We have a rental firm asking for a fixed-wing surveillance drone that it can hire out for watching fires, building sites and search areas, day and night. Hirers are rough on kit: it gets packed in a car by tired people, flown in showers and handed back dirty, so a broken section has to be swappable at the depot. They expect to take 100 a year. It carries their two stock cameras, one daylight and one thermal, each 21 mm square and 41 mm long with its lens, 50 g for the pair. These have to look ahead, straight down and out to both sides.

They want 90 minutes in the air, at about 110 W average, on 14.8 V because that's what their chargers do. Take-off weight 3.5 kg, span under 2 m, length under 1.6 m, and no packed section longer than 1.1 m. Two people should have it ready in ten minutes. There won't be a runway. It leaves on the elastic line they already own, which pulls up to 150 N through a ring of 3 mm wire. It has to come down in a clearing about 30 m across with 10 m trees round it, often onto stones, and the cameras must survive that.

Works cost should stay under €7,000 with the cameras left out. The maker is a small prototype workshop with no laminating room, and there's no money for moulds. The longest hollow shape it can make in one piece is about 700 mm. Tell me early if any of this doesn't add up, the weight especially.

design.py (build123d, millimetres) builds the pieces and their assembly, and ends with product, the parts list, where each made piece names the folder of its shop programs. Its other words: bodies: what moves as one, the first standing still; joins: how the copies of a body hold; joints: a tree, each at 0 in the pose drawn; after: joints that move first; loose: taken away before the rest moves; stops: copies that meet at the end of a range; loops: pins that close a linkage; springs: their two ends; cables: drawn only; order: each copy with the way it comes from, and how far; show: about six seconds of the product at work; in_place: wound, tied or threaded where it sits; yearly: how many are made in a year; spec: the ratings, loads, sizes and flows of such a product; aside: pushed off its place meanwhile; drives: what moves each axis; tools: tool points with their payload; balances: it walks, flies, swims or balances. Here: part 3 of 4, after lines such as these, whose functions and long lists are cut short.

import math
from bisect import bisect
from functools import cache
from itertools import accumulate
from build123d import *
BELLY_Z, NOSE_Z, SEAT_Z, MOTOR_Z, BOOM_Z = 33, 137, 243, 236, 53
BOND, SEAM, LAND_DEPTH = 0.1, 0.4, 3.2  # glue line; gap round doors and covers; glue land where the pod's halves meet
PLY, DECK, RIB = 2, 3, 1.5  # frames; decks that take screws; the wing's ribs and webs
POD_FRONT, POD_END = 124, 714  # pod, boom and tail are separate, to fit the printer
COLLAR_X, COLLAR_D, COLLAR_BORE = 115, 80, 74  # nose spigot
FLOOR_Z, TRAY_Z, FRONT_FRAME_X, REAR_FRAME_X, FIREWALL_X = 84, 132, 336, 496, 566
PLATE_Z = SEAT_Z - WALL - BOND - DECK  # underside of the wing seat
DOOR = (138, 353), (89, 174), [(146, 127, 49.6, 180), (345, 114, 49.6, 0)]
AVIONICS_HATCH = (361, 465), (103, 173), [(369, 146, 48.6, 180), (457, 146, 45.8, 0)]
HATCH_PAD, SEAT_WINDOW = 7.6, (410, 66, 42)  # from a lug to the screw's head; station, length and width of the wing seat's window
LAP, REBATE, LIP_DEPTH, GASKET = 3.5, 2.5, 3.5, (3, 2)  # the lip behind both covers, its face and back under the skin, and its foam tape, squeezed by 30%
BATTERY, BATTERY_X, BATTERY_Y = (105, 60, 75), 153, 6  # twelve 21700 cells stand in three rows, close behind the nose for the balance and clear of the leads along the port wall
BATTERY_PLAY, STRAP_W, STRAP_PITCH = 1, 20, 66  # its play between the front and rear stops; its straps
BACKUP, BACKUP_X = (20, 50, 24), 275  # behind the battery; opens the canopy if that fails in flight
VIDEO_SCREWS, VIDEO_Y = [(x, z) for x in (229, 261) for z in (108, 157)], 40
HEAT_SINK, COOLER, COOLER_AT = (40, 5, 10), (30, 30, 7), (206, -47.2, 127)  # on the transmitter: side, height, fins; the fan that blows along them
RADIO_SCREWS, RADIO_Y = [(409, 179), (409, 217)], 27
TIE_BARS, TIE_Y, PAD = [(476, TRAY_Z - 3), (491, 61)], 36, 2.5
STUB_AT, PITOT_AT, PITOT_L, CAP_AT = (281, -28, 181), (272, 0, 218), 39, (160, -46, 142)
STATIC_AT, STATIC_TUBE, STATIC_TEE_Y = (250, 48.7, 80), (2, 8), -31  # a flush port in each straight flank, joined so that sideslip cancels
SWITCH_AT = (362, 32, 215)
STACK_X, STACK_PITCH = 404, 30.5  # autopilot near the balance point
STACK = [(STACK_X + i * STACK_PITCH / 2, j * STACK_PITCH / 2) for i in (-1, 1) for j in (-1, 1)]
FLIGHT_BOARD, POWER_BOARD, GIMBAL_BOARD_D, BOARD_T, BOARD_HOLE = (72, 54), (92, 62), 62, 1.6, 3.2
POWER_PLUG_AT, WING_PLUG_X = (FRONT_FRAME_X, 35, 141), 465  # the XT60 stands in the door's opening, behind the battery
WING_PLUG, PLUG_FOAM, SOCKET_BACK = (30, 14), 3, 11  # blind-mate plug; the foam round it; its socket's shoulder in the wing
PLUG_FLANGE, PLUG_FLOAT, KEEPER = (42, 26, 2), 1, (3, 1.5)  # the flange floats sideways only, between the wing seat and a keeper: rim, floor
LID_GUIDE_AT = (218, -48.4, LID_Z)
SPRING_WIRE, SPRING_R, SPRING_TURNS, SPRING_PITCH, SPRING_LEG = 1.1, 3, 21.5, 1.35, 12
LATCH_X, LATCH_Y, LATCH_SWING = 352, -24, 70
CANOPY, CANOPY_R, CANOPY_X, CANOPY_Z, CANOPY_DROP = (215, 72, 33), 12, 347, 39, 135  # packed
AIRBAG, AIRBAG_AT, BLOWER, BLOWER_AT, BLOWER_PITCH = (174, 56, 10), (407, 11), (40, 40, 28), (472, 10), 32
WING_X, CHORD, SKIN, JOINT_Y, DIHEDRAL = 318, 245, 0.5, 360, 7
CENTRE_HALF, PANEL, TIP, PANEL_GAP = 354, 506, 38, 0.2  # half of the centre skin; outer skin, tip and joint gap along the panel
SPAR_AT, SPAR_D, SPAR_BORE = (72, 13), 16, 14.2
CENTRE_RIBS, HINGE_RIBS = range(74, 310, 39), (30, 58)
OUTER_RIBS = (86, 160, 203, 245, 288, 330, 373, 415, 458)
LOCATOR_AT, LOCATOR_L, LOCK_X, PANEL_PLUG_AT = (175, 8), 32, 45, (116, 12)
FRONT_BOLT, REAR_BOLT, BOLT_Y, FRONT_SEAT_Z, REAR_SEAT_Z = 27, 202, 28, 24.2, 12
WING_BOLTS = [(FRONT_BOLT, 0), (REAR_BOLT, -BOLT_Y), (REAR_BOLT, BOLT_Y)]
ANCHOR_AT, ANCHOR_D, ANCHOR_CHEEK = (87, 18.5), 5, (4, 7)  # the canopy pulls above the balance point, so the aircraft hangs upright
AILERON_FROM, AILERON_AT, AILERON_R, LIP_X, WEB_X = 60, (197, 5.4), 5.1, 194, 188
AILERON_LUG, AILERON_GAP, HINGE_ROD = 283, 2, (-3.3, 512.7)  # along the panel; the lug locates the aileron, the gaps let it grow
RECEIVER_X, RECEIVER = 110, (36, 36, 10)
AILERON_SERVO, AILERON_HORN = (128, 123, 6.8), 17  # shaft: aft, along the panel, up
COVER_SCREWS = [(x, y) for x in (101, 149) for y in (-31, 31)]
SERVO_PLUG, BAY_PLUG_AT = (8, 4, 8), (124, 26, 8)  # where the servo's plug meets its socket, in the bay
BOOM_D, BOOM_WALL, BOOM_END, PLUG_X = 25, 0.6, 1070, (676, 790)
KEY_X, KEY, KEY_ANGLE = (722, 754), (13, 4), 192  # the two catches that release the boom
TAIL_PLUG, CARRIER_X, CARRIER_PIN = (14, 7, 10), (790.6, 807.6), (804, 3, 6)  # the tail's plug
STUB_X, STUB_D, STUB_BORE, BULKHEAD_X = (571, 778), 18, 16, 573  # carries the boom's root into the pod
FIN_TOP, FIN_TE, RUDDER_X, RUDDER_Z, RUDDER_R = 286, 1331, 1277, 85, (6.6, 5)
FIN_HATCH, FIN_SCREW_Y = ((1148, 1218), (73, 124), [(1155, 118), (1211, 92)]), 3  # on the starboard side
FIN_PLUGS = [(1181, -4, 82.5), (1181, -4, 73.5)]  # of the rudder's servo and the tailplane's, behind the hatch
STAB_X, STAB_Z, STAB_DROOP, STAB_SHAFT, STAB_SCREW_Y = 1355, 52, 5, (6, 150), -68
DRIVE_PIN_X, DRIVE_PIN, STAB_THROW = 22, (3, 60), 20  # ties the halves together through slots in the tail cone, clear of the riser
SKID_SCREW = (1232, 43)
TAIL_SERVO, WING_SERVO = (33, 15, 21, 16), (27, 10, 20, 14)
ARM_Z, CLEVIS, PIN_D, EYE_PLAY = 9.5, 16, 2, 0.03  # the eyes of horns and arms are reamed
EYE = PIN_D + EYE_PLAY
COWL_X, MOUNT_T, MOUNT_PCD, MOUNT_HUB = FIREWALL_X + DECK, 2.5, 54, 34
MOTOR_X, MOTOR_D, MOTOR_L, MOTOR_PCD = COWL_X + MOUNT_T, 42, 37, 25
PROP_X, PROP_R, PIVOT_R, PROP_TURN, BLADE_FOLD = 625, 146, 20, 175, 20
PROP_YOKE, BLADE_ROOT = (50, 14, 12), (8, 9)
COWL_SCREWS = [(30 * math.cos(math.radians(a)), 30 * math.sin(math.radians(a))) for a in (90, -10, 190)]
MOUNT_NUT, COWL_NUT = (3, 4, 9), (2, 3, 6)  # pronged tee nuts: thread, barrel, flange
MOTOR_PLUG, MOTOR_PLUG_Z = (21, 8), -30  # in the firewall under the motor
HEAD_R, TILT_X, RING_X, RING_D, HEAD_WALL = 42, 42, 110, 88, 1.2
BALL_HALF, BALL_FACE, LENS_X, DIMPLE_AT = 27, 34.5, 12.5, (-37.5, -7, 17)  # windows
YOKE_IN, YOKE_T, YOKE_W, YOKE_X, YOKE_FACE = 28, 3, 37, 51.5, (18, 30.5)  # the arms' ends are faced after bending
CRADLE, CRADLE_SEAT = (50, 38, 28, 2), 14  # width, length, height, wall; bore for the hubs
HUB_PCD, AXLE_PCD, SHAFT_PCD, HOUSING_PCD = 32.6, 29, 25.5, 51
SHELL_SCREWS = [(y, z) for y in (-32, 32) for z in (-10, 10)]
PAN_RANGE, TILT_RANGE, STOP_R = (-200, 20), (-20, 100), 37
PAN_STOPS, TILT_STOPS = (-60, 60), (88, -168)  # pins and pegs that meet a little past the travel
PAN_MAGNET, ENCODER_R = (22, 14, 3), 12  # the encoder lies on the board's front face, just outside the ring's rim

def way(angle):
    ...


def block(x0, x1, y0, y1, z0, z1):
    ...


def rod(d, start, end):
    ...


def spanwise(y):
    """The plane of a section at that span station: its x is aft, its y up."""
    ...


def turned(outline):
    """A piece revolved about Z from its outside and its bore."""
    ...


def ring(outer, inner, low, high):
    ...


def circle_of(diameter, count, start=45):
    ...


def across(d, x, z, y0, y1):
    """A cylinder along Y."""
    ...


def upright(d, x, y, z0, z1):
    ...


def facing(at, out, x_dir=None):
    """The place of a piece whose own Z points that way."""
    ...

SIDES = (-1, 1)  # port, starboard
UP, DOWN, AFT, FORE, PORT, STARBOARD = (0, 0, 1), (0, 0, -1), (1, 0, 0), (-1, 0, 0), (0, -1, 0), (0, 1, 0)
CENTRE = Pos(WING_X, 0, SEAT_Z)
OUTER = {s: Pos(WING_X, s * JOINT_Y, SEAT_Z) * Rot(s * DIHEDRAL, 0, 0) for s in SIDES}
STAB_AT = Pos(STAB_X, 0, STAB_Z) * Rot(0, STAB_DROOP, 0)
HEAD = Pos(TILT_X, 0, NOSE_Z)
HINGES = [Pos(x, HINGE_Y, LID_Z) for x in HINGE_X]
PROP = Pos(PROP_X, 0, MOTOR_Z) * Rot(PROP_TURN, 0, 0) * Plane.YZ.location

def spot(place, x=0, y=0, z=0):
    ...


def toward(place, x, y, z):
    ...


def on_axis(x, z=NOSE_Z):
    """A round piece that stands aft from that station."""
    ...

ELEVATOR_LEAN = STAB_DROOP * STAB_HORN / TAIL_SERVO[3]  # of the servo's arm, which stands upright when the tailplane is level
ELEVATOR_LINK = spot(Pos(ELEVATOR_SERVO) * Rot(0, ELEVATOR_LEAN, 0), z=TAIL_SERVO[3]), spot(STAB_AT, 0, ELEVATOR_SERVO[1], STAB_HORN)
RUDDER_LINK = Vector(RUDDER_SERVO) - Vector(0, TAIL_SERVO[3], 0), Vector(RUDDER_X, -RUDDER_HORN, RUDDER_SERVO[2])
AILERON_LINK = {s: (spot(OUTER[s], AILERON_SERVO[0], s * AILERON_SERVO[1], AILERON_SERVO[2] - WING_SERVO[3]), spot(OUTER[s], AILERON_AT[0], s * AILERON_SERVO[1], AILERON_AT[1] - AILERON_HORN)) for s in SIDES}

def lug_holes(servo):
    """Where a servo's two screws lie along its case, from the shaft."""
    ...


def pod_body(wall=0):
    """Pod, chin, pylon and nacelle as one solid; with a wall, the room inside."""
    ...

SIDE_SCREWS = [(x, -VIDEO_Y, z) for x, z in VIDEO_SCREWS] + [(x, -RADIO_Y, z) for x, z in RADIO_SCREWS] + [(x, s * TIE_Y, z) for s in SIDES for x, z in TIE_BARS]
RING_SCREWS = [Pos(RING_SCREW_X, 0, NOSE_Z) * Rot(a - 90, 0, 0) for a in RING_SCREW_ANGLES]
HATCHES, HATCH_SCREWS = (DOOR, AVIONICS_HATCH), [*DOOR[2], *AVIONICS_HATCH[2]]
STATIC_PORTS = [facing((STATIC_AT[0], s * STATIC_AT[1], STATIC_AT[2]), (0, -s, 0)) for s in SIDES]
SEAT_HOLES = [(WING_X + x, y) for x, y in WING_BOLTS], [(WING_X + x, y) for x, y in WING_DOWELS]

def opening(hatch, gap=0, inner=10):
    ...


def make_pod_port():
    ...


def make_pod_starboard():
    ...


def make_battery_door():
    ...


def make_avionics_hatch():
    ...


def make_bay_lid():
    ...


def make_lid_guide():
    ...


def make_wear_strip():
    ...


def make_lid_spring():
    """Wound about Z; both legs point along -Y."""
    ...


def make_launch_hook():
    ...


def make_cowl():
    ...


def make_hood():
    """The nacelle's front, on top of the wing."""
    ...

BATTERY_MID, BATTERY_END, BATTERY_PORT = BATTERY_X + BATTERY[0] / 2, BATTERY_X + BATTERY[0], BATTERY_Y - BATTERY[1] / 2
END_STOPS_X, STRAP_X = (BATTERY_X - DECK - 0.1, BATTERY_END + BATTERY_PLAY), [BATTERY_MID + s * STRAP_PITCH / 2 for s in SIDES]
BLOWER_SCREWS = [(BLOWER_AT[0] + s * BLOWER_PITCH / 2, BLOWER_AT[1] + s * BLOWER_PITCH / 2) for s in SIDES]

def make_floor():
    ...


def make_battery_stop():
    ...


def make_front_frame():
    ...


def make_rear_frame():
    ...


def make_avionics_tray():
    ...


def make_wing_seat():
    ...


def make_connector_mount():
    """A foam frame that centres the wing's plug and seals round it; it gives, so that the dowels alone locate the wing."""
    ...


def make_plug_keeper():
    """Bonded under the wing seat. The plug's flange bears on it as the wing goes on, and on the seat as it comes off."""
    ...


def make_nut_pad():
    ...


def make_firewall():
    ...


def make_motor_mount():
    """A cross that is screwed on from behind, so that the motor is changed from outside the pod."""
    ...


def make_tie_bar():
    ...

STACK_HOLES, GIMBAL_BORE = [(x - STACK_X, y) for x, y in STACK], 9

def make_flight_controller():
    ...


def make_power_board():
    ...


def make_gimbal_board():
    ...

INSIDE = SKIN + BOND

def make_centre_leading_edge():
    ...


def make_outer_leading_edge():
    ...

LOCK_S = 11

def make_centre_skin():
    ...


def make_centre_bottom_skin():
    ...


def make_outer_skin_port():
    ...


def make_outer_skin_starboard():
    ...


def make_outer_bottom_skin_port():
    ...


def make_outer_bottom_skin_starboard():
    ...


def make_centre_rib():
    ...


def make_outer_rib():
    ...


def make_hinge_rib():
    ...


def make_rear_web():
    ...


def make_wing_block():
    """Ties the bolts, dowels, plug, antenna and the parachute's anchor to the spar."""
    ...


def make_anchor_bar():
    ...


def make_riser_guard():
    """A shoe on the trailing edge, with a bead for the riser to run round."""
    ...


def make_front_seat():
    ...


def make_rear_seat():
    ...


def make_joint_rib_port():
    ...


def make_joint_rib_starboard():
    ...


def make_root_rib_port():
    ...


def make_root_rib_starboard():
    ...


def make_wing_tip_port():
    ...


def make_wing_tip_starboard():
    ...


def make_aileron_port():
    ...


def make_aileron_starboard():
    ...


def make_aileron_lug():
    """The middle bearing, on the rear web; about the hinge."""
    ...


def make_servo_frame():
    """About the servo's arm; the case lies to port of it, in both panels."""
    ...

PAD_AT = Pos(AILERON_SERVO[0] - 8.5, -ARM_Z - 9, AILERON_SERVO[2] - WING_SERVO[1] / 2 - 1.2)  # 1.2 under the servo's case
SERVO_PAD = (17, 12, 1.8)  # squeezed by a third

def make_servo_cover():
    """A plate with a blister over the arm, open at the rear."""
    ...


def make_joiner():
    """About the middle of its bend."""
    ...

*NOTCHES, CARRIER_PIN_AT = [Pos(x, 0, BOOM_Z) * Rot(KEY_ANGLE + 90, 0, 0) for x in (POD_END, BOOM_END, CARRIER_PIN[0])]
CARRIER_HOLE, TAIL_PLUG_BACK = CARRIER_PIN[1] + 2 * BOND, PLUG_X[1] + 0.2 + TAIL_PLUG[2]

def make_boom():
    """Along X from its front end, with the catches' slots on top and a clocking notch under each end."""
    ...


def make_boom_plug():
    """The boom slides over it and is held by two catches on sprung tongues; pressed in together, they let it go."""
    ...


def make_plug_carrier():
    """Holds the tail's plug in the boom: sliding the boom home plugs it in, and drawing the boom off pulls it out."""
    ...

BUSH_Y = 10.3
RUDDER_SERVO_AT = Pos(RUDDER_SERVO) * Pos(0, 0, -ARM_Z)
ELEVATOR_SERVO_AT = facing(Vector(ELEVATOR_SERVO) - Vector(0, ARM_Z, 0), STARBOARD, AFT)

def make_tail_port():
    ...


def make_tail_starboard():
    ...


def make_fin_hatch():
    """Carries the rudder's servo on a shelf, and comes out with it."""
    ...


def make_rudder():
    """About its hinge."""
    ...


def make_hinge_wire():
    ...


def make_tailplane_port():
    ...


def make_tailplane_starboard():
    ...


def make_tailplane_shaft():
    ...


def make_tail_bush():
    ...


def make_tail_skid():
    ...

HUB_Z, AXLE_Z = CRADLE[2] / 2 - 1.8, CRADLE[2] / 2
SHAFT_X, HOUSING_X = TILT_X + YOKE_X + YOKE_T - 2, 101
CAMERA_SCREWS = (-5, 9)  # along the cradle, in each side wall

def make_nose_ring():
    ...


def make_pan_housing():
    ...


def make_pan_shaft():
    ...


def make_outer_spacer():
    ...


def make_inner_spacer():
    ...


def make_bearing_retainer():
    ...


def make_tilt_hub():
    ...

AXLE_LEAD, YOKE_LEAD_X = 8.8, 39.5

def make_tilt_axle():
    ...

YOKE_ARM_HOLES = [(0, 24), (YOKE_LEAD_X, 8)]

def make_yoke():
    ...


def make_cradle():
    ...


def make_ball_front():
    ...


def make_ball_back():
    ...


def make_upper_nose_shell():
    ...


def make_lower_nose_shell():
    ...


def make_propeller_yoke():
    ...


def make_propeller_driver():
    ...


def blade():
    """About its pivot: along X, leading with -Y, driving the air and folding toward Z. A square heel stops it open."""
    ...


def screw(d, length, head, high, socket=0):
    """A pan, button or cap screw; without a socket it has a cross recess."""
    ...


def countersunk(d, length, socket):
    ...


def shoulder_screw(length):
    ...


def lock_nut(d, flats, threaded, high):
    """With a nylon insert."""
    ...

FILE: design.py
def dowel(d, length):
    return turned(([(0.4 * d, 0), (d / 2, d / 10), (d / 2, length - d / 10), (0.4 * d, length)], [(0, length), (0, 0)]))


def hexagon(flats, high):
    return Solid.extrude(Face(Wire.make_polygon([way(60 * k) * flats / math.sqrt(3) for k in range(6)])), (0, 0, high))


def pillar(body, high, stud=0, d=3):
    """A standoff or damper: tapped at the top, and tapped or studded below."""
    body = body.cut(upright(d, 0, 0, high - 5.5 if stud else 0, high))
    return body.fuse(upright(d, 0, 0, -stud, 0)) if stud else body


def servo_case(servo):
    """About its shaft, under its lugs."""
    length, width, depth, _ = servo
    with BuildPart() as case:
        add(block(width / 2 - length, width / 2, -width / 2, width / 2, -depth, 7))
        fillet(case.edges().filter_by(Axis.Z), 1)
        add(block(width / 2 - length - 5.5, width / 2 + 5.5, -width / 2, width / 2, 0, 2))
        add([upright(2.4, x, 0, 0, 2) for x in lug_holes(servo)] + [upright(4.06, 0, 0, 1, 7)], mode=Mode.SUBTRACT)
    return case.part


def servo_arm(servo):
    """The output shaft with its arm along X."""
    length = servo[3]
    with BuildPart() as arm:
        add([upright(4, 0, 0, 1.05, ARM_Z), upright(6, 0, 0, 7.1, ARM_Z + 1), block(0, length, -2.2, 2.2, ARM_Z - 1, ARM_Z + 1), upright(4.4, length, 0, ARM_Z - 1, ARM_Z + 1)])
        add(upright(EYE, length, 0, 0, 20), mode=Mode.SUBTRACT)
    return arm.part


def threaded_clevis():
    """About its pin, which its cheeks grip, with the rod's thread along X."""
    with BuildPart() as clevis:
        with BuildSketch(Plane.XY.offset(-2.5)):
            Circle(2.5)
            Rectangle(10, 5, align=(Align.MIN, Align.CENTER))
        extrude(amount=5)
        add(rod(4.4, (9, 0, 0), (CLEVIS, 0, 0)))
        add([block(-3, 7.5, -3, 3, -1.25, 1.25), upright(PIN_D - 0.04, 0, 0, -3, 3), rod(2, (7, 0, 0), (CLEVIS, 0, 0))], mode=Mode.SUBTRACT)
    return clevis.part


def tilt_bearing():
    """Inner ring with its row of balls, and outer ring."""
    balls = lambda r: Pos(0, 0, 2) * Solid.make_torus(3.75, r)
    return ring(6.9, 5, 0, 4).fuse(balls(0.6)), ring(10, 6.96, 0, 4).cut(balls(0.62))


def pronged_nut(d, barrel, flange):
    """Its barrel stands on z = 0, in a deck."""
    return ring(flange, d, -0.8, 0).fuse(ring(barrel, d, 0, DECK - 0.1))


def motor_stator():
    with BuildPart() as stator:
        add([upright(36, 0, 0, 0, 6), upright(35, 0, 0, 6, 30)])
        add([upright(5.06, 0, 0, 0, 30), *[upright(3, p.X, p.Y, 0, 6) for p in circle_of(MOTOR_PCD, 4)]], mode=Mode.SUBTRACT)
    return stator.part


SHAFT_END = PROP_X + PROP_YOKE[2] / 2 + 8.5 - MOTOR_X


def motor_rotor():
    r = MOTOR_D / 2
    with BuildPart() as rotor:
        add(turned(([(r, 6.5), (r, MOTOR_L - 4), (r - 4, MOTOR_L), (2.5, MOTOR_L), (2.5, SHAFT_END)], [(0, SHAFT_END), (0, 0.5), (2.5, 0.5), (2.5, 30.1), (5, 30.1), (5, 32), (r - 3, 32), (r - 3, 6.5)])))
        add([upright(7, p.X, p.Y, 31, 40) for p in circle_of(24, 5)], mode=Mode.SUBTRACT)
        add(block(-3, 3, 2.1, 3, PROP_X - MOTOR_X - 3, PROP_X - MOTOR_X + 3), mode=Mode.SUBTRACT)  # flat for the set screw
    return rotor.part


def unit(length, width, high, taps=(), d=2.5, radius=2):
    """A boxed unit on its mounting face, with its tapped holes."""
    with BuildPart() as box:
        with BuildSketch():
            RectangleRounded(length, width, radius)
        extrude(amount=high)
        if taps:
            add([upright(d, x, y, 0, 6) for x, y in taps], mode=Mode.SUBTRACT)
    return box.part


def camera(lens):
    """Looks along Y; it is screwed by its +X side."""
    return block(-10.5, 10.5, -9, 15, -10.5, 10.5).fuse(across(lens, 0, 0, 15, BALL_FACE - 2.6)).cut(*[rod(2, (6, y, 0), (11, y, 0)) for y in CAMERA_SCREWS])


def strap():
    """Round the battery and under the floor."""
    _, width, high = BATTERY
    return block(-STRAP_W / 2, STRAP_W / 2, -width / 2 - 1, width / 2 + 1, -DECK - 1, high + 1).cut(block(-20, 20, -width / 2, width / 2, -DECK, high))


def whip(outline):
    """An antenna with its SMA nut."""
    return turned((outline, [(0, outline[-1][1]), (0, 4), (3.175, 4), (3.175, 0)]))


def push_switch():
    """About the face of the panel, which is 4 thick."""
    return upright(7, 0, 0, -4, 3).fuse(upright(4, 0, 0, 3, 8), upright(9.5, 0, 0, -14, -4), block(-3, 3, -0.3, 0.3, -19, -14))


def connector(length, width, high, nose, tight=0):
    """Half of a keyed plug pair, standing on z = 0: its nose (+) or its mouth (-) is on top, each with a lead-in."""
    rim = min(1.5, width / 4)
    a, b, lead_in = length - 2 * rim - 1, width - 2 * rim, 0.6 * rim
    rows = [(high - 1, tight), (high + nose - lead_in, tight), (high + nose, -lead_in)] if nose > 0 else [(high + nose, 0), (high - lead_in, 0), (high, lead_in)]
    tongue = Solid.make_loft([Wire.make_rect(a + 2 * grow, b + 2 * grow, Plane.XY.offset(z)) for z, grow in rows], ruled=True)
    tongue = tongue.cut(Pos(math.copysign(a / 2, nose), b / 2, 0) * Rot(0, 0, 45) * block(-rim / 2, rim / 2, -rim / 2, rim / 2, 0, 40))
    body = unit(length, width, high, radius=0.5)
    return body.fuse(tongue) if nose > 0 else body.cut(tongue)


def packed(size, radius):
    """Folded cloth, standing on z = 0."""
    with BuildPart() as pack:
        Box(*size, align=(Align.CENTER, Align.CENTER, Align.MIN))
        fillet(pack.edges(), radius)
    return pack.part


def airbag():
    """Folded under the floor, about its top."""
    return (Pos(0, 0, -AIRBAG[2]) * packed(AIRBAG, 3)).cut(*[upright(6.5, x - AIRBAG_AT[0], y - AIRBAG_AT[1], -2, 1) for x, y in BLOWER_SCREWS])


def blower():
    side, _, high = BLOWER
    with BuildPart() as frame:
        add(unit(*BLOWER))
        add(ring(side - 2, side / 2, -1, high + 1).cut(block(-side, side, -1, 1, 0, 2), block(-1, 1, -side, side, 0, 2)), mode=Mode.SUBTRACT)
        with GridLocations(BLOWER_PITCH, BLOWER_PITCH, 2, 2):
            Cylinder(1.7, 3 * high, mode=Mode.SUBTRACT)
    return frame.part


def cooling_fan():
    """A radial fan: it draws on its top and blows along X."""
    side, _, high = COOLER
    return unit(*COOLER).cut(ring(20, 12, 1, high + 1), block(8, side, -12, 12, 1, high - 1))


def heat_sink():
    """Its fins run along X."""
    side, high, fins = HEAT_SINK
    with BuildPart() as sink:
        Box(side, side, 1, align=(Align.CENTER, Align.CENTER, Align.MIN))
        with GridLocations(0, (side - 0.8) / (fins - 1), 1, fins):
            Box(side, 0.8, high, align=(Align.CENTER, Align.CENTER, Align.MIN))
    return sink.part


def gasket(hatch):
    """Foam tape round a cover's lip, at its free thickness."""
    width, thick = GASKET
    return (pod_body(REBATE - thick) & opening(hatch, LAP - width).cut(opening(hatch, LAP, 0))).cut(pod_body(REBATE))


def hose_tee():
    d = STATIC_TUBE[0]
    return across(d, 0, 0, -5, 5).fuse(upright(d - 0.02, 0, 0, 0, 12))


def seat_connector():
    """About its flange's underside."""
    below = PLATE_Z - BOND - PLUG_FLANGE[2] - (SEAT_Z - 13)
    return (Pos(0, 0, -below) * connector(*WING_PLUG, 12.9, 6)).fuse(unit(*PLUG_FLANGE, radius=1))


# ---------------------------------------------------------------- places
def flat(x=0, y=0, z=0):
    """A plate that stands across the aircraft."""
    return Pos(x, y, z) * Plane.YZ.location


def rib_at(y):
    return spanwise(y + RIB / 2).location


def rod_length(link):
    """It leaves 2 of thread to spare in each clevis."""
    return round((link[1] - link[0]).length) - 19


def link_places(link, axis):
    """The two clevises, their pins and the rod between them."""
    a, b = link
    along = (b - a).normalized()
    return [facing(a, axis, along), facing(b, axis, -along)], [facing(p - Vector(axis) * 2.5, axis) for p in link], facing((a + b) / 2 + along * rod_length(link) / 2, along)


def push_rod(link):
    return upright(2, 0, 0, -rod_length(link), 0)


SPAN_WAY = {s: toward(OUTER[s], 0, 1, 0) for s in SIDES}
LINKS = [link_places(AILERON_LINK[-1], SPAN_WAY[-1]), link_places(AILERON_LINK[1], SPAN_WAY[1]), link_places(RUDDER_LINK, UP), link_places(ELEVATOR_LINK, STARBOARD)]
AILERON_SERVO_AT = {s: OUTER[s] * facing((AILERON_SERVO[0], s * AILERON_SERVO[1] - ARM_Z, AILERON_SERVO[2]), STARBOARD, AFT) for s in SIDES}
AILERON_HINGE = {s: OUTER[s] * Pos(AILERON_AT[0], 0, AILERON_AT[1]) for s in SIDES}
SERVO_BAY = {s: OUTER[s] * Pos(0, s * AILERON_SERVO[1], 0) for s in SIDES}

LATCH_SERVO_AT = facing((LATCH_X, LATCH_Y, FLOOR_Z), DOWN, FORE)
# Where each servo's socket ends and its plug begins; Z points to the plug
SERVO_PLUGS = [*[SERVO_BAY[s] * facing(BAY_PLUG_AT, FORE, UP) for s in SIDES], *[facing(at, AFT, UP) for at in FIN_PLUGS]]
TILT_SIDES = [HEAD * facing((0, 0, 0), out, AFT) for out in (UP, DOWN)]
BLADES = [PROP * Rot(0, 0, a) * Pos(PIVOT_R, 0, 0) for a in (0, 180)]
FLIGHT_AT, POWER_AT, GIMBAL_AT = Pos(STACK_X, 0, TRAY_Z + PLY + 8), facing((STACK_X, 0, TRAY_Z - 10), DOWN, AFT), on_axis(137.5)
SPRINGS_AT = [at * facing((SPRING_PITCH * SPRING_TURNS / 2, 0, 0), FORE, UP) for at in HINGES]
GYRO_AT = (0, -14, CRADLE[3] - CRADLE[2] / 2)  # in the cradle, behind the cameras
JOINER_Y = JOINT_Y - SPAR_AT[1] * math.tan(math.radians(DIHEDRAL / 2))
ANTENNA_SOCKETS = [CENTRE * Pos(REAR_BOLT, 0, REAR_SEAT_Z), Pos(STUB_AT)]
VIDEO_AT = facing((sum(x for x, _ in VIDEO_SCREWS) / 4, -VIDEO_Y, sum(z for _, z in VIDEO_SCREWS) / 4), STARBOARD, AFT)
RADIO_AT = facing((RADIO_SCREWS[0][0], -RADIO_Y, sum(z for _, z in RADIO_SCREWS) / 2), STARBOARD, AFT)
VIDEO_TAPS, RADIO_TAPS = ([tuple(spot(at.inverse(), x, 0, z))[:2] for x, z in screws] for at, screws in ((VIDEO_AT, VIDEO_SCREWS), (RADIO_AT, RADIO_SCREWS)))

if __name__ == "__main__":
    clevis, link_pin, tapping, insert = threaded_clevis(), dowel(PIN_D, 5), screw(2.2, 6.5, 4.2, 1.8), ring(4, 3, -4, 0)
    centre_rib, outer_rib, hinge_rib, rear_web, joiner = make_centre_rib(), make_outer_rib(), make_hinge_rib(), make_rear_web(), make_joiner()
    servo_frame, servo_cover, rear_seat, hub, axle = make_servo_frame(), make_servo_cover(), make_rear_seat(), make_tilt_hub(), make_tilt_axle()
    tie_bar, battery_stop, lid_spring, tail_bush = make_tie_bar(), make_battery_stop(), make_lid_spring(), make_tail_bush()
    wing_servo, wing_arm, tail_servo, tail_arm, folding_blade = servo_case(WING_SERVO), servo_arm(WING_SERVO), servo_case(TAIL_SERVO), servo_arm(TAIL_SERVO), blade()
    m2x4, m2x5, m2x6, m2x16, m3x5 = screw(2, 4, 4, 1.6), screw(2, 5, 4, 1.6), screw(2, 6, 4, 1.6), countersunk(2, 16, 1.3), screw(3, 5, 5.6, 2.4)
    m25x6, m25x8, m3x8, flush_m3 = screw(2.5, 6, 5, 2.1), screw(2.5, 8, 4.7, 1.4, 1.5), screw(3, 8, 5.7, 1.65, 2), countersunk(3, 8, 2)
    thumb_m3, thumb_m5, tee_nut = screw(3, 12, 9, 3, 2), screw(5, 20, 16, 2.8, 4), ring(13, 5, -1, 0).fuse(ring(6.5, 5, 0, 2 * DECK - 0.1))
    m2x8, m2_nut, grommet = screw(2, 8, 4, 1.6), hexagon(4, 1.6).cut(upright(2, 0, 0, 0, 2)), ring(10, 5, -1, YOKE_T + 1).cut(ring(11, YOKE_ARM_HOLES[1][1], 0, YOKE_T))
    m3x6, m3x12, m3_nut, long_tapping = screw(3, 6, 5.7, 1.65, 2), screw(3, 12, 5.7, 1.65, 2), hexagon(5.5, 2.4).cut(upright(3, 0, 0, 0, 3)), screw(2.2, 9.5, 4.2, 1.8)
    nut_pad, aileron_lug, outer_edge, static_port = make_nut_pad(), make_aileron_lug(), make_outer_leading_edge(), ring(STATIC_TUBE[0], 1, 0, STATIC_TUBE[1])
    servo_socket, servo_plug, tilt_washer = connector(*SERVO_PLUG, -4), connector(*SERVO_PLUG, 4, 0.015), ring(6.8, 5.05, 4.5, 5.3)
    sma, (tilt_inner, tilt_outer) = upright(6.35, 0, 0, -9, 6.4).fuse(hexagon(8, 2)), tilt_bearing()
    assembly = Compound(children=[
        # pod
        Location() * make_pod_starboard(),  # Pod starboard-1
        Location() * make_pod_port(),  # Pod port-1
        Location() * gasket(DOOR),  # Door gasket-1
        Location() * gasket(AVIONICS_HATCH),  # Hatch gasket-1
        Location() * make_battery_door(),  # Battery door-1
        Location() * make_avionics_hatch(),  # Avionics hatch-1
        *[facing((x, seat - HATCH_PAD, z), STARBOARD) * insert for x, z, seat, _ in HATCH_SCREWS],  # Insert
        *[facing((x, seat, z), STARBOARD) * thumb_m3 for x, z, seat, _ in HATCH_SCREWS[:2]],  # Door screw
        *[facing((x, seat, z), STARBOARD) * m3x12 for x, z, seat, _ in HATCH_SCREWS[2:]],  # Hatch screw
        Pos(0, 0, FLOOR_Z) * make_floor(),  # Floor-1
        *[at * battery_stop for at in (*[flat(x, BATTERY_Y, FLOOR_Z) for x in END_STOPS_X], facing((BATTERY_MID, BATTERY_PORT - 0.1, FLOOR_Z), PORT, AFT))],  # Battery stop
        flat(FRONT_FRAME_X) * make_front_frame(),  # Front frame-1
        flat(REAR_FRAME_X) * make_rear_frame(),  # Rear frame-1
        Pos(0, 0, TRAY_Z) * make_avionics_tray(),  # Avionics tray-1
        Pos(0, 0, PLATE_Z) * make_wing_seat(),  # Wing seat-1
        *[Pos(x, y, PLATE_Z - DECK) * nut_pad for x, y in SEAT_HOLES[0]],  # Nut pad
        *[Pos(x, y, PLATE_Z - DECK) * tee_nut for x, y in SEAT_HOLES[0]],  # Tee nut
        *[Pos(x, y, PLATE_Z) * dowel(6, 14) for x, y in SEAT_HOLES[1]],  # Wing dowel
        *[facing((x, 0, z), STARBOARD) * tie_bar for x, z in TIE_BARS],  # Tie bar
        *[facing((x, y + math.copysign(PAD, y), z), (0, y, 0)) * m25x8 for x, y, z in SIDE_SCREWS],  # Side screw
        spanwise(1).location * make_launch_hook(),  # Launch hook-1
        # supply and avionics
        Pos(BATTERY_MID, BATTERY_Y, FLOOR_Z + DECK) * unit(*BATTERY, radius=4),  # Battery-1
        *[Pos(x, BATTERY_Y, FLOOR_Z + DECK) * strap() for x in STRAP_X],  # Battery strap
        Pos(BACKUP_X, BATTERY_Y, FLOOR_Z + DECK) * unit(*BACKUP),  # Backup battery-1
        facing(Vector(POWER_PLUG_AT) + Vector(10, 0, 0), FORE, UP) * connector(16, 8, 12, -7),  # Battery socket-1
        facing(Vector(POWER_PLUG_AT) - Vector(12, 0, 0), AFT, DOWN) * connector(16, 8, 10, 6.8, 0.015),  # Battery plug-1
        FLIGHT_AT * make_flight_controller(),  # Flight controller-1
        POWER_AT * make_power_board(),  # Power board-1
        *[Pos(x, y, TRAY_Z + PLY) * pillar(upright(7, 0, 0, 0, 8), 8, 6) for x, y in STACK],  # Damper
        *[Pos(x, y, TRAY_Z - 10) * pillar(hexagon(5, 10), 10) for x, y in STACK],  # Spacer
        *[at * Pos(x, y, BOARD_T) * m3x5 for at in (FLIGHT_AT, POWER_AT) for x, y in STACK_HOLES],  # Board screw
        facing((REAR_FRAME_X, 0, 185), FORE, UP) * unit(65, 32, 13),  # Motor controller-1
        VIDEO_AT * unit(42, 57, 10, VIDEO_TAPS, radius=3),  # Video transmitter-1
        VIDEO_AT * Rot(180, 0, 0) * heat_sink(),  # Heat sink-1
        facing(COOLER_AT, STARBOARD, AFT) * cooling_fan(),  # Cooling fan-1
        RADIO_AT * unit(32, 48, 12, RADIO_TAPS),  # Data radio-1
        facing((FRONT_FRAME_X, 0, PITOT_AT[2] - 2), FORE, UP) * unit(24, 20, 9),  # Airspeed sensor-1
        facing(PITOT_AT, AFT) * turned(([(1.2, 0), (2, 1.5), (2, PITOT_L)], [(0.6, PITOT_L), (0.6, 0)])),  # Pitot tube-1
        *[at * static_port for at in STATIC_PORTS],  # Static port
        Pos(STATIC_AT[0], STATIC_TEE_Y, STATIC_AT[2]) * hose_tee(),  # Hose tee-1
        facing(SWITCH_AT, STARBOARD, AFT) * push_switch(),  # Safety switch-1
        facing(SWITCH_AT, STARBOARD, AFT) * hexagon(10, 1.8).cut(upright(7, 0, 0, 0, 2)),  # Switch nut-1
        facing((WING_PLUG_X, 0, PLATE_Z - BOND - PLUG_FLANGE[2]), UP, STARBOARD) * seat_connector(),  # Seat connector-1
        Pos(WING_PLUG_X, 0, PLATE_Z) * make_plug_keeper(),  # Plug keeper-1
        Pos(WING_PLUG_X, 0, PLATE_Z) * make_connector_mount(),  # Connector mount-1
        *[at * sma for at in ANTENNA_SOCKETS],  # Antenna socket
        ANTENNA_SOCKETS[0] * Pos(0, 0, 2.5) * whip([(4, 0), (4, 4.5), (2, 5.5), (2, 8), (3, 9), (2.8, 30), (2, 76.5), (1.2, 77.5)]),  # Rod antenna-1
        ANTENNA_SOCKETS[1] * Pos(0, 0, 2.5) * whip([(6, 0), (7, 1.5), (7, 6), (5, 8), (5, 9.5), (6.5, 11), (6.5, 42), (5.5, 44.5), (3, 45.5)]),  # Stub antenna-1
        # parachute bay
        Location() * make_bay_lid(),  # Bay lid-1
        facing(LID_GUIDE_AT, PORT, AFT) * make_lid_guide(),  # Lid guide-1
        Pos(349, 0, BELLY_Z - 1) * make_wear_strip(),  # Wear strip-1
        *[at * facing((-25, 0, 0), AFT) * dowel(3, 50) for at in HINGES],  # Lid pin
        *[at * lid_spring for at in SPRINGS_AT],  # Lid spring
        Pos(CANOPY_X, 0, CANOPY_Z) * packed(CANOPY, CANOPY_R),  # Parachute-1
        Pos(*AIRBAG_AT, FLOOR_Z) * airbag(),  # Airbag-1
        Pos(*BLOWER_AT, FLOOR_Z + DECK) * blower(),  # Airbag fan-1
        *[facing((x, y, FLOOR_Z), DOWN) * screw(3, 35, 5.7, 1.65, 2) for x, y in BLOWER_SCREWS],  # Fan screw
        *[Pos(x, y, FLOOR_Z + DECK + BLOWER[2]) * m3_nut for x, y in BLOWER_SCREWS],  # Fan nut
        # motor and propeller
        on_axis(FIREWALL_X, MOTOR_Z) * make_firewall(),  # Firewall-1
        on_axis(COWL_X, MOTOR_Z) * make_motor_mount(),  # Motor mount-1
        *[on_axis(MOTOR_X, MOTOR_Z) * Pos(p) * m3x8 for p in circle_of(MOUNT_PCD, 4)],  # Mount screw
        *[on_axis(FIREWALL_X, MOTOR_Z) * Pos(p) * pronged_nut(*MOUNT_NUT) for p in circle_of(MOUNT_PCD, 4)],  # Mount nut
        facing((COWL_X - 10, 0, MOTOR_Z + MOTOR_PLUG_Z), AFT, STARBOARD) * connector(*MOTOR_PLUG, 12, -7),  # Motor socket-1
        facing((COWL_X + 12.2, 0, MOTOR_Z + MOTOR_PLUG_Z), FORE, PORT) * connector(*MOTOR_PLUG, 10, 7, 0.015),  # Motor plug-1
        on_axis(MOTOR_X, MOTOR_Z) * motor_stator(),  # Motor stator-1
        PROP * Pos(0, 0, MOTOR_X - PROP_X) * motor_rotor(),  # Motor rotor-1
        *[facing((COWL_X, p.X, MOTOR_Z + p.Y), FORE) * m3x6 for p in circle_of(MOTOR_PCD, 4)],  # Motor screw
        Location() * make_cowl(),  # Cowl-1
        *[on_axis(COWL_X + 2.5, MOTOR_Z) * Pos(y, z, 0) * m2x8 for y, z in COWL_SCREWS],  # Cowl screw
        *[on_axis(FIREWALL_X, MOTOR_Z) * Pos(y, z, 0) * pronged_nut(*COWL_NUT) for y, z in COWL_SCREWS],  # Cowl nut
        on_axis(MOTOR_X + MOTOR_L, MOTOR_Z) * make_propeller_driver(),  # Propeller driver-1
        PROP * make_propeller_yoke(),  # Propeller yoke-1
        PROP * facing((0, 7.1, 0), STARBOARD) * upright(3, 0, 0, -5, 0),  # Set screw-1
        PROP * Pos(0, 0, PROP_YOKE[2] / 2) * ring(10, 5.3, 0, 1),  # Propeller washer-1
        PROP * Pos(0, 0, PROP_YOKE[2] / 2 + 1) * lock_nut(5, 8, 4.7, 6.2),  # Propeller nut-1
        *[at * facing((0, -PROP_YOKE[1] / 2, 0), PORT) * shoulder_screw(PROP_YOKE[1]) for at in BLADES],  # Blade bolt
        *[at * facing((0, PROP_YOKE[1] / 2, 0), STARBOARD) * lock_nut(2, 4, 1.6, 2.2) for at in BLADES],  # Blade nut
        *[at * Rot(0, -BLADE_FOLD, 0) * folding_blade for at in BLADES],  # Blade
        # centre wing
        CENTRE * make_centre_skin(),  # Centre skin-1
        CENTRE * make_centre_bottom_skin(),  # Centre bottom skin-1
        CENTRE * make_centre_leading_edge(),  # Centre leading edge-1
        CENTRE * facing((SPAR_AT[0], 2 - CENTRE_HALF, SPAR_AT[1]), STARBOARD) * ring(SPAR_D, SPAR_BORE, 0, 2 * CENTRE_HALF - 4),  # Centre spar-1
        CENTRE * make_wing_block(),  # Wing block-1
        CENTRE * facing((ANCHOR_AT[0], 0, ANCHOR_AT[1]), STARBOARD) * make_anchor_bar(),  # Anchor bar-1
        *[CENTRE * rib_at(s * y) * centre_rib for s in SIDES for y in CENTRE_RIBS],  # Centre rib
        CENTRE * make_joint_rib_port(),  # Joint rib port-1
        CENTRE * make_joint_rib_starboard(),  # Joint rib starboard-1
        *[CENTRE * facing((SPAR_AT[0], s * JOINER_Y, SPAR_AT[1]), (s, 0, 0), (0, s, 0)) * joiner for s in SIDES],  # Joiner
        CENTRE * Pos(FRONT_BOLT, 0, 0) * make_front_seat(),  # Front seat-1
        *[CENTRE * Pos(REAR_BOLT, y, 0) * rear_seat for y in (-BOLT_Y, BOLT_Y, 0)],  # Rear seat
        CENTRE * Pos(FRONT_BOLT, 0, FRONT_SEAT_Z) * screw(5, 35, 8.5, 3.3, 4),  # Front wing bolt-1
        *[CENTRE * Pos(x, y, REAR_SEAT_Z) * thumb_m5 for x, y in WING_BOLTS[1:]],  # Rear wing bolt
        Location() * make_hood(),  # Hood-1
        CENTRE * make_riser_guard(),  # Riser guard-1
        CENTRE * Pos(RECEIVER_X, 0, 1.8) * unit(*RECEIVER),  # Satellite receiver-1
        facing((WING_PLUG_X, 0, SEAT_Z + SOCKET_BACK), DOWN, PORT) * connector(*WING_PLUG, 10.4, -6),  # Wing connector-1
        *[OUTER[s] * facing((PANEL_PLUG_AT[0], s * -10, PANEL_PLUG_AT[1]), (0, s, 0), (s, 0, 0)) * connector(14, 7, 10, -5) for s in SIDES],  # Panel socket
        *[OUTER[s] * facing((LOCK_X, s * LOCK_S, 2.6), DOWN) * insert for s in SIDES],  # Insert
        # outer panels
        OUTER[-1] * make_outer_skin_port(),  # Outer skin port-1
        OUTER[1] * make_outer_skin_starboard(),  # Outer skin starboard-1
        OUTER[-1] * make_outer_bottom_skin_port(),  # Outer bottom skin port-1
        OUTER[1] * make_outer_bottom_skin_starboard(),  # Outer bottom skin starboard-1
        *[OUTER[s] * Pos(0, s * (PANEL + PANEL_GAP) / 2, 0) * outer_edge for s in SIDES],  # Outer leading edge
        *[OUTER[s] * facing((SPAR_AT[0], s * 7, SPAR_AT[1]), (0, s, 0)) * ring(SPAR_D, SPAR_BORE, 0, PANEL - 7) for s in SIDES],  # Outer spar
        OUTER[-1] * make_root_rib_port(),  # Root rib port-1
        OUTER[1] * make_root_rib_starboard(),  # Root rib starboard-1
        *[OUTER[s] * rib_at(s * y) * hinge_rib for s in SIDES for y in HINGE_RIBS],  # Hinge rib
        *[OUTER[s] * rib_at(s * y) * outer_rib for s in SIDES for y in OUTER_RIBS],  # Outer rib
        *[OUTER[s] * flat(WEB_X, min(s * (HINGE_RIBS[1] + RIB / 2), s * (PANEL - 6.2)), INSIDE) * rear_web for s in SIDES],  # Rear web
        OUTER[-1] * Pos(0, -PANEL, 0) * make_wing_tip_port(),  # Wing tip port-1
        OUTER[1] * Pos(0, PANEL, 0) * make_wing_tip_starboard(),  # Wing tip starboard-1
        *[OUTER[s] * facing((LOCATOR_AT[0], s * (12 - LOCATOR_L), LOCATOR_AT[1]), (0, s, 0)) * dowel(4, LOCATOR_L) for s in SIDES],  # Locating pin
        *[OUTER[s] * facing((PANEL_PLUG_AT[0], s * 10.2, PANEL_PLUG_AT[1]), (0, -s, 0), (-s, 0, 0)) * connector(14, 7, 10, 5) for s in SIDES],  # Panel plug
        *[OUTER[s] * facing((LOCK_X, s * LOCK_S, 0), DOWN) * m3x8 for s in SIDES],  # Lock screw
        AILERON_HINGE[-1] * make_aileron_port(),  # Aileron port-1
        AILERON_HINGE[1] * make_aileron_starboard(),  # Aileron starboard-1
        *[AILERON_HINGE[s] * Pos(0, s * AILERON_LUG, 0) * aileron_lug for s in SIDES],  # Aileron lug
        *[AILERON_HINGE[s] * facing((0, 0, 0), (0, s, 0)) * upright(PIN_D, 0, 0, *HINGE_ROD) for s in SIDES],  # Hinge rod
        *[SERVO_BAY[s] * servo_frame for s in SIDES],  # Servo frame
        *[SERVO_BAY[s] * servo_cover for s in SIDES],  # Servo cover
        *[SERVO_BAY[s] * PAD_AT * unit(*SERVO_PAD, radius=1) for s in SIDES],  # Servo pad
        *[SERVO_BAY[s] * facing((x, y, -0.9), DOWN) * tapping for s in SIDES for x, y in COVER_SCREWS],  # Cover screw
        # servos and rods
        *[at * wing_servo for at in (*AILERON_SERVO_AT.values(), LATCH_SERVO_AT)],  # Wing servo
        *[at * Rot(0, 0, a) * wing_arm for at, a in zip((*AILERON_SERVO_AT.values(), LATCH_SERVO_AT), (90, 90, -90))],  # Wing servo arm
        *[at * tail_servo for at in (RUDDER_SERVO_AT, ELEVATOR_SERVO_AT)],  # Tail servo
        *[at * Rot(0, 0, a) * tail_arm for at, a in ((RUDDER_SERVO_AT, -90), (ELEVATOR_SERVO_AT, ELEVATOR_LEAN - 90))],  # Tail servo arm
        *[at * Pos(0, 0, -SERVO_PLUG[2]) * servo_socket for at in SERVO_PLUGS],  # Servo socket
        *[at * facing((0, 0, SERVO_PLUG[2] + 0.2), DOWN, FORE) * servo_plug for at in SERVO_PLUGS],  # Servo plug
        *[at * Pos(x, 0, 2) * tapping for at in (RUDDER_SERVO_AT, ELEVATOR_SERVO_AT) for x in lug_holes(TAIL_SERVO)],  # Servo screw
        *[LATCH_SERVO_AT * Pos(x, 0, 2) * m2x8 for x in lug_holes(WING_SERVO)],  # Latch screw
        *[LATCH_SERVO_AT * facing((x, 0, -DECK), DOWN) * m2_nut for x in lug_holes(WING_SERVO)],  # Nut
        *[at * clevis for ends, _, _ in LINKS for at in ends],  # Clevis
        *[at * link_pin for _, pins, _ in LINKS for at in pins],  # Clevis pin
        *[at * facing((CLEVIS, 0, 0), AFT, UP) * m2_nut for ends, _, _ in LINKS for at in ends],  # Jam nut
        *[at * push_rod(AILERON_LINK[1]) for _, _, at in LINKS[:2]],  # Aileron rod
        LINKS[2][2] * push_rod(RUDDER_LINK),  # Rudder rod-1
        LINKS[3][2] * push_rod(ELEVATOR_LINK),  # Tailplane rod-1
        # boom and tail
        on_axis(STUB_X[0], BOOM_Z) * ring(STUB_D, STUB_BORE, 0, STUB_X[1] - STUB_X[0]),  # Boom stub-1
        Location() * make_boom_plug(),  # Boom plug-1
        Pos(POD_END, 0, BOOM_Z) * Rot(KEY_ANGLE - 90, 0, 0) * make_boom(),  # Boom-1
        facing((PLUG_X[1] - TAIL_PLUG[2], 0, BOOM_Z), AFT, STARBOARD) * connector(*TAIL_PLUG, -5),  # Tail socket-1
        facing((TAIL_PLUG_BACK, 0, BOOM_Z), FORE, PORT) * connector(*TAIL_PLUG, 5),  # Tail plug-1
        Location() * make_plug_carrier(),  # Plug carrier-1
        CARRIER_PIN_AT * Pos(0, 0, BOOM_D / 2 - BOND - CARRIER_PIN[2]) * dowel(*CARRIER_PIN[1:]),  # Carrier pin-1
        Location() * make_tail_starboard(),  # Tail starboard-1
        Location() * make_tail_port(),  # Tail port-1
        Location() * make_fin_hatch(),  # Fin hatch-1
        *[facing((x, FIN_SCREW_Y, z), STARBOARD) * long_tapping for x, z in FIN_HATCH[2]],  # Fin screw
        Pos(RUDDER_X, 0, 0) * make_rudder(),  # Rudder-1
        Pos(RUDDER_X, 0, RUDDER_Z - 6) * make_hinge_wire(),  # Hinge wire-1
        STAB_AT * make_tailplane_port(),  # Tailplane port-1
        STAB_AT * make_tailplane_starboard(),  # Tailplane starboard-1
        STAB_AT * make_tailplane_shaft(),  # Tailplane shaft-1
        STAB_AT * facing((DRIVE_PIN_X, -DRIVE_PIN[1] / 2, 0), STARBOARD) * upright(DRIVE_PIN[0], 0, 0, 0, DRIVE_PIN[1]),  # Drive pin-1
        STAB_AT * facing((0, STAB_SCREW_Y, -STAB_SHAFT[0] / 2 - 1.2), DOWN) * m2x6,  # Tailplane screw-1
        *[facing((STAB_X, s * (BUSH_Y - 5), STAB_Z), (0, s, 0)) * tail_bush for s in SIDES],  # Tail bush
        Location() * make_tail_skid(),  # Tail skid-1
        facing((SKID_SCREW[0], -5, SKID_SCREW[1]), PORT) * screw(2.2, 13, 4.2, 1.8),  # Skid screw-1
        # camera head: pan
        on_axis(RING_X) * make_nose_ring(),  # Nose ring-1
        *[at * Pos(0, 0, COLLAR_D / 2 - 0.2) * insert for at in RING_SCREWS],  # Insert
        *[at * Pos(0, 0, RING_D / 2 - 0.09) * flush_m3 for at in RING_SCREWS],  # Ring screw
        *[on_axis(RING_X - 5.5) * Pos(way(a) * STOP_R) * dowel(3, 10) for a in PAN_STOPS],  # Stop pin
        on_axis(HOUSING_X) * make_pan_housing(),  # Pan housing-1
        on_axis(SHAFT_X) * make_pan_shaft(),  # Pan shaft-1
        *[on_axis(HOUSING_X + x) * ring(23, 20, 0, 4) for x in (1, 13)],  # Pan bearing inner
        *[on_axis(HOUSING_X + x) * ring(27, 23.06, 0, 4) for x in (1, 13)],  # Pan bearing outer
        on_axis(HOUSING_X + 5) * make_outer_spacer(),  # Outer spacer-1
        on_axis(HOUSING_X + 5) * make_inner_spacer(),  # Inner spacer-1
        on_axis(HOUSING_X + 17) * make_bearing_retainer(),  # Bearing retainer-1
        on_axis(HOUSING_X + 18.5) * ring(39.94, 28.4, 0, 8),  # Pan stator-1
        on_axis(HOUSING_X + 17) * ring(22.4, 20.04, 0, 10.5).fuse(ring(27.6, 22, 1.8, 10.5)),  # Pan rotor-1
        on_axis(HOUSING_X + 27.5) * hexagon(24, 4).cut(upright(20, 0, 0, 0, 4)),  # Lock nut-1
        on_axis(SHAFT_X + 38.5) * ring(PAN_MAGNET[0], PAN_MAGNET[1] + 0.04, 0, PAN_MAGNET[2]),  # Pan magnet-1
        *[on_axis(HOUSING_X + 16.5) * Pos(p) * pillar(hexagon(5, 20), 20, 6) for p in circle_of(HOUSING_PCD, 4)],  # Standoff
        GIMBAL_AT * make_gimbal_board(),  # Gimbal board-1
        *[GIMBAL_AT * Pos(p.X, p.Y, BOARD_T) * m3x5 for p in circle_of(HOUSING_PCD, 4)],  # Board screw
        HEAD * make_yoke(),  # Yoke-1
        *[HEAD * facing((YOKE_X, p.X, p.Y), FORE) * m25x6 for p in circle_of(SHAFT_PCD, 4)],  # Yoke screw
        *[at * Pos(YOKE_LEAD_X, 0, YOKE_IN) * grommet for at in TILT_SIDES],  # Grommet
        HEAD * make_upper_nose_shell(),  # Upper nose shell-1
        HEAD * make_lower_nose_shell(),  # Lower nose shell-1
        *[HEAD * facing((YOKE_X + YOKE_T, y, z), AFT) * long_tapping for y, z in SHELL_SCREWS],  # Shell screw
        # camera head: tilt
        *[at * Pos(0, 0, AXLE_Z) * axle for at in TILT_SIDES],  # Tilt axle
        *[at * Pos(p.X, p.Y, AXLE_Z + 18.5) * m2x4 for at in TILT_SIDES for p in circle_of(AXLE_PCD, 3, 60)],  # Axle screw
        *[at * Pos(0, 0, HUB_Z) * hub for at in TILT_SIDES],  # Tilt hub
        *[at * Pos(0, 0, HUB_Z + 2.3) * tilt_inner for at in TILT_SIDES],  # Tilt bearing inner
        *[at * Pos(0, 0, HUB_Z + 2.3) * tilt_outer for at in TILT_SIDES],  # Tilt bearing outer
        TILT_SIDES[0] * Pos(0, 0, AXLE_Z) * tilt_washer,  # Tilt shim-1
        TILT_SIDES[1] * Pos(0, 0, AXLE_Z) * tilt_washer,  # Tilt wave washer-1
        TILT_SIDES[0] * Pos(0, 0, AXLE_Z + 5.3) * ring(22.8, 8.04, 0, 5),  # Tilt stator-1
        TILT_SIDES[0] * Pos(0, 0, HUB_Z + 6.8) * ring(27.96, 23.4, 0, 5.5),  # Tilt rotor-1
        TILT_SIDES[1] * Pos(0, 0, AXLE_Z + 7.3) * ring(22.8, 8.04, 0, 3),  # Tilt encoder-1
        TILT_SIDES[1] * Pos(0, 0, HUB_Z + 6.8) * ring(27.96, 23.4, 0, 5.5),  # Tilt magnet-1
        HEAD * make_cradle(),  # Cradle-1
        HEAD * Pos(LENS_X, 0, 0) * camera(16),  # Thermal camera-1
        HEAD * Pos(-LENS_X, 0, 0) * Rot(0, 180, 0) * camera(14),  # Day camera-1
        HEAD * Pos(GYRO_AT) * unit(14, 9, 3, radius=1),  # Camera gyro-1
        *[HEAD * facing((s * CRADLE[0] / 2, y, 0), (s, 0, 0)) * m2x5 for s in SIDES for y in CAMERA_SCREWS],  # Camera screw
        HEAD * make_ball_front(),  # Ball front-1

        HEAD * make_ball_back(),  # Ball back-1
        HEAD * facing((LENS_X, BALL_FACE - 1, 0), STARBOARD) * upright(17, 0, 0, 0, 1),  # Thermal window-1
        HEAD * facing((-LENS_X, BALL_FACE - 1, 0), STARBOARD) * upright(17, 0, 0, 0, 1),  # Day window-1
        *[at * Pos(p.X, p.Y, BALL_HALF - 0.06) * m2x16 for at in TILT_SIDES for p in circle_of(HUB_PCD, 4)],  # Ball screw
    ])


# ---------------------------------------------------------------- the product
def made(name, material, finish, **more):
    return {name: {"folder": name.lower().replace(" ", "_"), "material": material, "finish": finish, **more}}


def bought(name, what, finish=None, grams=None, **more):
    return {name: {"bought": what, **({"finish": finish} if finish else {}), **({"grams": grams} if grams else {}), **more}}


def thread(d, pitch, z0, z1, male=False, at=(0, 0)):
    return {"male": male, "d": d, "pitch": pitch, "from": [*at, z0], "to": [*at, z1]}


def some(name, *numbers):
    return [f"{name}-{n}" for n in numbers]


def one(*names):
    return [f"{name}-1" for name in names]


def joined(how, base, *others):
    return [[other, base, how] for other in others]


def put(copies, out=None, travel=40):
    copies = [copies] if isinstance(copies, str) else copies
    return {"put": copies, "from": list(out), "travel": travel} if out else {"put": copies}


def built(name, *steps):
    return {"group": name, "steps": list(steps)}


def hinge(name, on, at, axis, limits=None, **more):
    return {"name": name, "type": "hinge", "on": on, "moves": name, "at": list(at), "axis": list(axis), **({"range": list(limits)} if limits else {}), **more}


def lead(d, finish, *way_points):
    """A cable through corner points, rounded to three diameters; a body's name holds for the points after it."""
    corners, body = [], "airframe"
    for p in way_points:
        if isinstance(p, str):
            body = p
        else:
            corners.append((body, Vector(p)))
    legs = [(b - a) for (_, a), (_, b) in zip(corners, corners[1:])]
    through = [(corners[0][0], corners[0][1], legs[0])]
    for (body, p), a, b in zip(corners[1:], legs, legs[1:]):
        back = 3.1 * d * math.tan(math.radians(a.get_angle(b) / 2))
        through += [(body, p - a.normalized() * back, a), (body, p + b.normalized() * back, b)] if back > 0.05 else [(body, p, a)]
    through.append((*corners[-1], legs[-1]))
    through = [t for t, nxt in zip(through, [*through[1:], None]) if not nxt or (t[1] - nxt[1]).length > 0.4]
    return {"d": d, "finish": finish, "through": [[body, [round(v, 2) for v in p], [round(v, 3) for v in to.normalized()]] for body, p, to in through]}


WHITE, ORANGE, BLACK, NYLON, PLYWOOD, ALLOY = "#f1f1ee paint", "#ff5a14 paint", "black paint", "white plastic", "plywood", "aluminium 6061-T6"
HANDS, SKINS = {-1: "port", 1: "starboard"}, ("skin", "bottom skin")
PIECES = [
    *[made(n, "PA12", WHITE) for n in ("Pod port", "Pod starboard", "Battery door", "Avionics hatch", "Fin hatch", "Bay lid", "Cowl", "Hood", "Tail port", "Tail starboard", "Tail skid", "Joint rib port", "Joint rib starboard", "Riser guard")],
    *[made(f"{n} {hand}", "PA12", ORANGE) for n in ("Wing tip", "Aileron", "Tailplane") for hand in HANDS.values()],
    *[made(n, "PA12", ORANGE) for n in ("Rudder", "Servo cover", "Upper nose shell", "Lower nose shell", "Ball front", "Ball back")],
    *[made(n, "PA12", BLACK) for n in ("Lid guide", "Front seat", "Rear seat", "Boom plug")],
    *[made(n, "PA12", NYLON) for n in ("Wing block", "Root rib port", "Root rib starboard", "Servo frame", "Aileron lug", "Plug keeper", "Plug carrier")],
    *[made(n, PLYWOOD, "plywood") for n in ("Floor", "Battery stop", "Front frame", "Rear frame", "Avionics tray", "Wing seat", "Nut pad", "Firewall", "Centre rib", "Outer rib", "Hinge rib", "Rear web")],
    *[made(f"Centre {n}", PLYWOOD, WHITE) for n in SKINS], *[made(f"Outer {n} {hand}", PLYWOOD, ORANGE) for n in SKINS for hand in HANDS.values()],
    made("Centre leading edge", "spruce", WHITE), made("Outer leading edge", "spruce", ORANGE), made("Wear strip", "PC", "black plastic"), made("Connector mount", "foam", "black foam"),
    made("Boom", "aluminium 7075-T6", WHITE), *[made(n, "aluminium 7075-T6", "aluminium") for n in ("Tailplane shaft", "Anchor bar")], made("Tail bush", "brass C360", "brass"),
    *[made(n, ALLOY, "aluminium") for n in ("Tie bar", "Outer spacer", "Inner spacer")],
    *[made(n, ALLOY, "black anodised") for n in ("Joiner", "Nose ring", "Pan housing", "Pan shaft", "Tilt hub", "Tilt axle", "Cradle", "Propeller yoke", "Propeller driver")],
    *[made(n, "aluminium 5052-H32", "aluminium") for n in ("Yoke", "Bearing retainer", "Motor mount")],
    made("Launch hook", "stainless steel 304", BLACK), made("Hinge wire", "stainless steel 304", "stainless steel"), made("Lid spring", "stainless spring steel 301", "stainless steel", flexible=True),
    *[made(n, "FR4", "green") for n in ("Flight controller", "Power board", "Gimbal board")],
    *[bought(n, "TAPPING 2.2x6.5") for n in ("Cover screw", "Servo screw")], *[bought(n, "TAPPING 2.2x9.5") for n in ("Shell screw", "Fin screw")],
    *[bought(n, "ISO7045 M2x8") for n in ("Cowl screw", "Latch screw")], *[bought(n, "ISO4032 M2") for n in ("Nut", "Jam nut")], bought("Fan nut", "ISO4032 M3"), bought("Blade nut", "ISO10511 M2", "blackened steel"),
    bought("Mount nut", "pronged tee nut M3 x 3", "zinc steel", 0.5, threads=[thread(3, 0.5, -0.8, DECK - 0.1)]), bought("Cowl nut", "pronged tee nut M2 x 3", "zinc steel", 0.3, threads=[thread(2, 0.4, -0.8, DECK - 0.1)]),
    bought("Blade bolt", "shoulder screw 3 x 14, M2, class 12.9", "blackened steel", 1.1, threads=[thread(2, 0.4, -PROP_YOKE[1], -PROP_YOKE[1] - 3.8, True)]),
    bought("Grommet", "rubber grommet 5 x 8, for a 3 panel", "black rubber", 0.2, material="rubber"),
    *[bought(*row) for row in (("Skid screw", "TAPPING 2.2x13"), ("Insert", "INSERT M3x4"), ("Side screw", "ISO7380 M2.5x8", "blackened steel"), ("Board screw", "ISO7045 M3x5"), ("Motor screw", "ISO7380 M3x6"),
                               ("Mount screw", "ISO7380 M3x8"), ("Hatch screw", "ISO7380 M3x12"), ("Lock screw", "ISO7380 M3x8"), ("Ring screw", "ISO10642 M3x8"), ("Yoke screw", "ISO7045 M2.5x6"), ("Axle screw", "ISO7045 M2x4"), ("Camera screw", "ISO7045 M2x5"),
                               ("Tailplane screw", "ISO7045 M2x6"), ("Ball screw", "ISO10642 M2x16"), ("Set screw", "ISO4026 M3x5"), ("Propeller washer", "ISO7089 M5"), ("Propeller nut", "ISO7040 M5", "blackened steel"),
                               ("Wing dowel", "ISO2338 6x14"), ("Lid pin", "ISO2338 3x50"), ("Locating pin", "ISO2338 4x32"), ("Stop pin", "ISO2338 3x10"), ("Carrier pin", "ISO2338 3x6"))],
    bought("Clevis", "nylon clevis M2 with push-in pin", NYLON, 0.3, threads=[{"male": False, "d": 2, "pitch": 0.4, "from": [CLEVIS, 0, 0], "to": [7.5, 0, 0]}]), bought("Clevis pin", "nylon clevis M2 with push-in pin", "brass", 0.1),
    *[bought(name, f"ROD M2x{rod_length(link)}") for name, link in (("Aileron rod", AILERON_LINK[1]), ("Rudder rod", RUDDER_LINK), ("Tailplane rod", ELEVATOR_LINK))],
    bought("Safety switch", "latching push button M7, 24 V 1 A", "red plastic", 2, threads=[thread(7, 0.75, -4, 3, True)]), bought("Switch nut", "panel nut M7 x 0.75", "nickel", 0.5, threads=[thread(7, 0.75, 0, 1.8)]),
    bought("Door screw", "nylon thumb screw M3 x 12", "white plastic", 0.4, threads=[thread(3, 0.5, 0, -12, True)]),
    bought("Fan screw", "nylon button-head screw M3 x 35", "white plastic", 0.3, threads=[thread(3, 0.5, 0, -35, True)]),
    bought("Front wing bolt", "nylon cheese-head screw M5 x 35", "black plastic", 1, threads=[thread(5, 0.8, 0, -35, True)]),
    bought("Rear wing bolt", "nylon thumb screw M5 x 20", "black plastic", 1.3, threads=[thread(5, 0.8, 0, -20, True)]),
    bought("Tee nut", "tee nut M5 x 7", "zinc steel", 1.6, threads=[thread(5, 0.8, -1, 2 * DECK - 0.1)]),
    bought("Lock nut", "thin brass hexagon lock nut M20 x 1, 24 across flats, 4 high", "brass", 6, threads=[thread(20, 1, 0, 4)]),
    bought("Damper", "anti-vibration standoff M3 x 8, male-female", "blue plastic", 1, threads=[thread(3, 0.5, 0, -6, True), thread(3, 0.5, 8, 2.5)]),
    bought("Spacer", "hexagon spacer M3 x 10, tapped through", "aluminium", 0.4, threads=[thread(3, 0.5, 0, 10)]),
    bought("Standoff", "hexagon standoff M3 x 20, male-female", "aluminium", 1.2, threads=[thread(3, 0.5, 0, -6, True), thread(3, 0.5, 20, 14.5)]),
    bought("Centre spar", "carbon tube 16 x 14.2 x 704", "black plastic", 46), bought("Outer spar", "carbon tube 16 x 14.2 x 499", "black plastic", 33),
    bought("Boom stub", "carbon tube 18 x 16 x 207", "black plastic", 17), bought("Hinge rod", "carbon rod 2 x 516", "black plastic", 2.5), bought("Drive pin", "carbon rod 3 x 60", "black plastic", 0.7),
    bought("Servo pad", "self-adhesive foam pad 17 x 12 x 1.8", "black foam", 0.1, material="foam"),
    *[bought(name, "self-adhesive sealing tape of soft EPDM foam, 3 wide, 2 thick, 3 kPa", "black foam", grams, material="foam") for name, grams in (("Door gasket", 0.5), ("Hatch gasket", 0.3))],
    bought("Tilt shim", "shim washer 5 x 6.8 x 0.8", "stainless steel", 0.1), bought("Tilt wave washer", "wave spring washer 5 x 6.8, 1.2 free, 8 N at 0.8", "stainless steel", 0.1),
    *[bought(f"Pan bearing {n}", "shielded ball bearing 6704, 20 x 27 x 4", "steel", 2.9) for n in ("inner", "outer")],
    *[bought(f"Tilt bearing {n}", "shielded ball bearing MR105, 5 x 10 x 4", "steel", 0.6) for n in ("inner", "outer")],
    *[bought(f"Pan {n}", "frameless torque motor 40 x 20 x 8, 12 V 10 W", finish, grams) for n, finish, grams in (("stator", "copper", 28), ("rotor", "dark grey steel", 18))],
    *[bought(f"Tilt {n}", "frameless outrunner motor 28 x 8 x 5.5, 12 V 8 W", finish, grams) for n, finish, grams in (("stator", "copper", 11), ("rotor", "dark grey steel", 7))],
    bought("Pan magnet", "encoder ring magnet 22 x 14 x 3, NdFeB N42, diametral", "dark grey steel", 5), bought("Tilt magnet", "encoder ring magnet 28 x 23.4 x 5.5", "dark grey steel", 5),
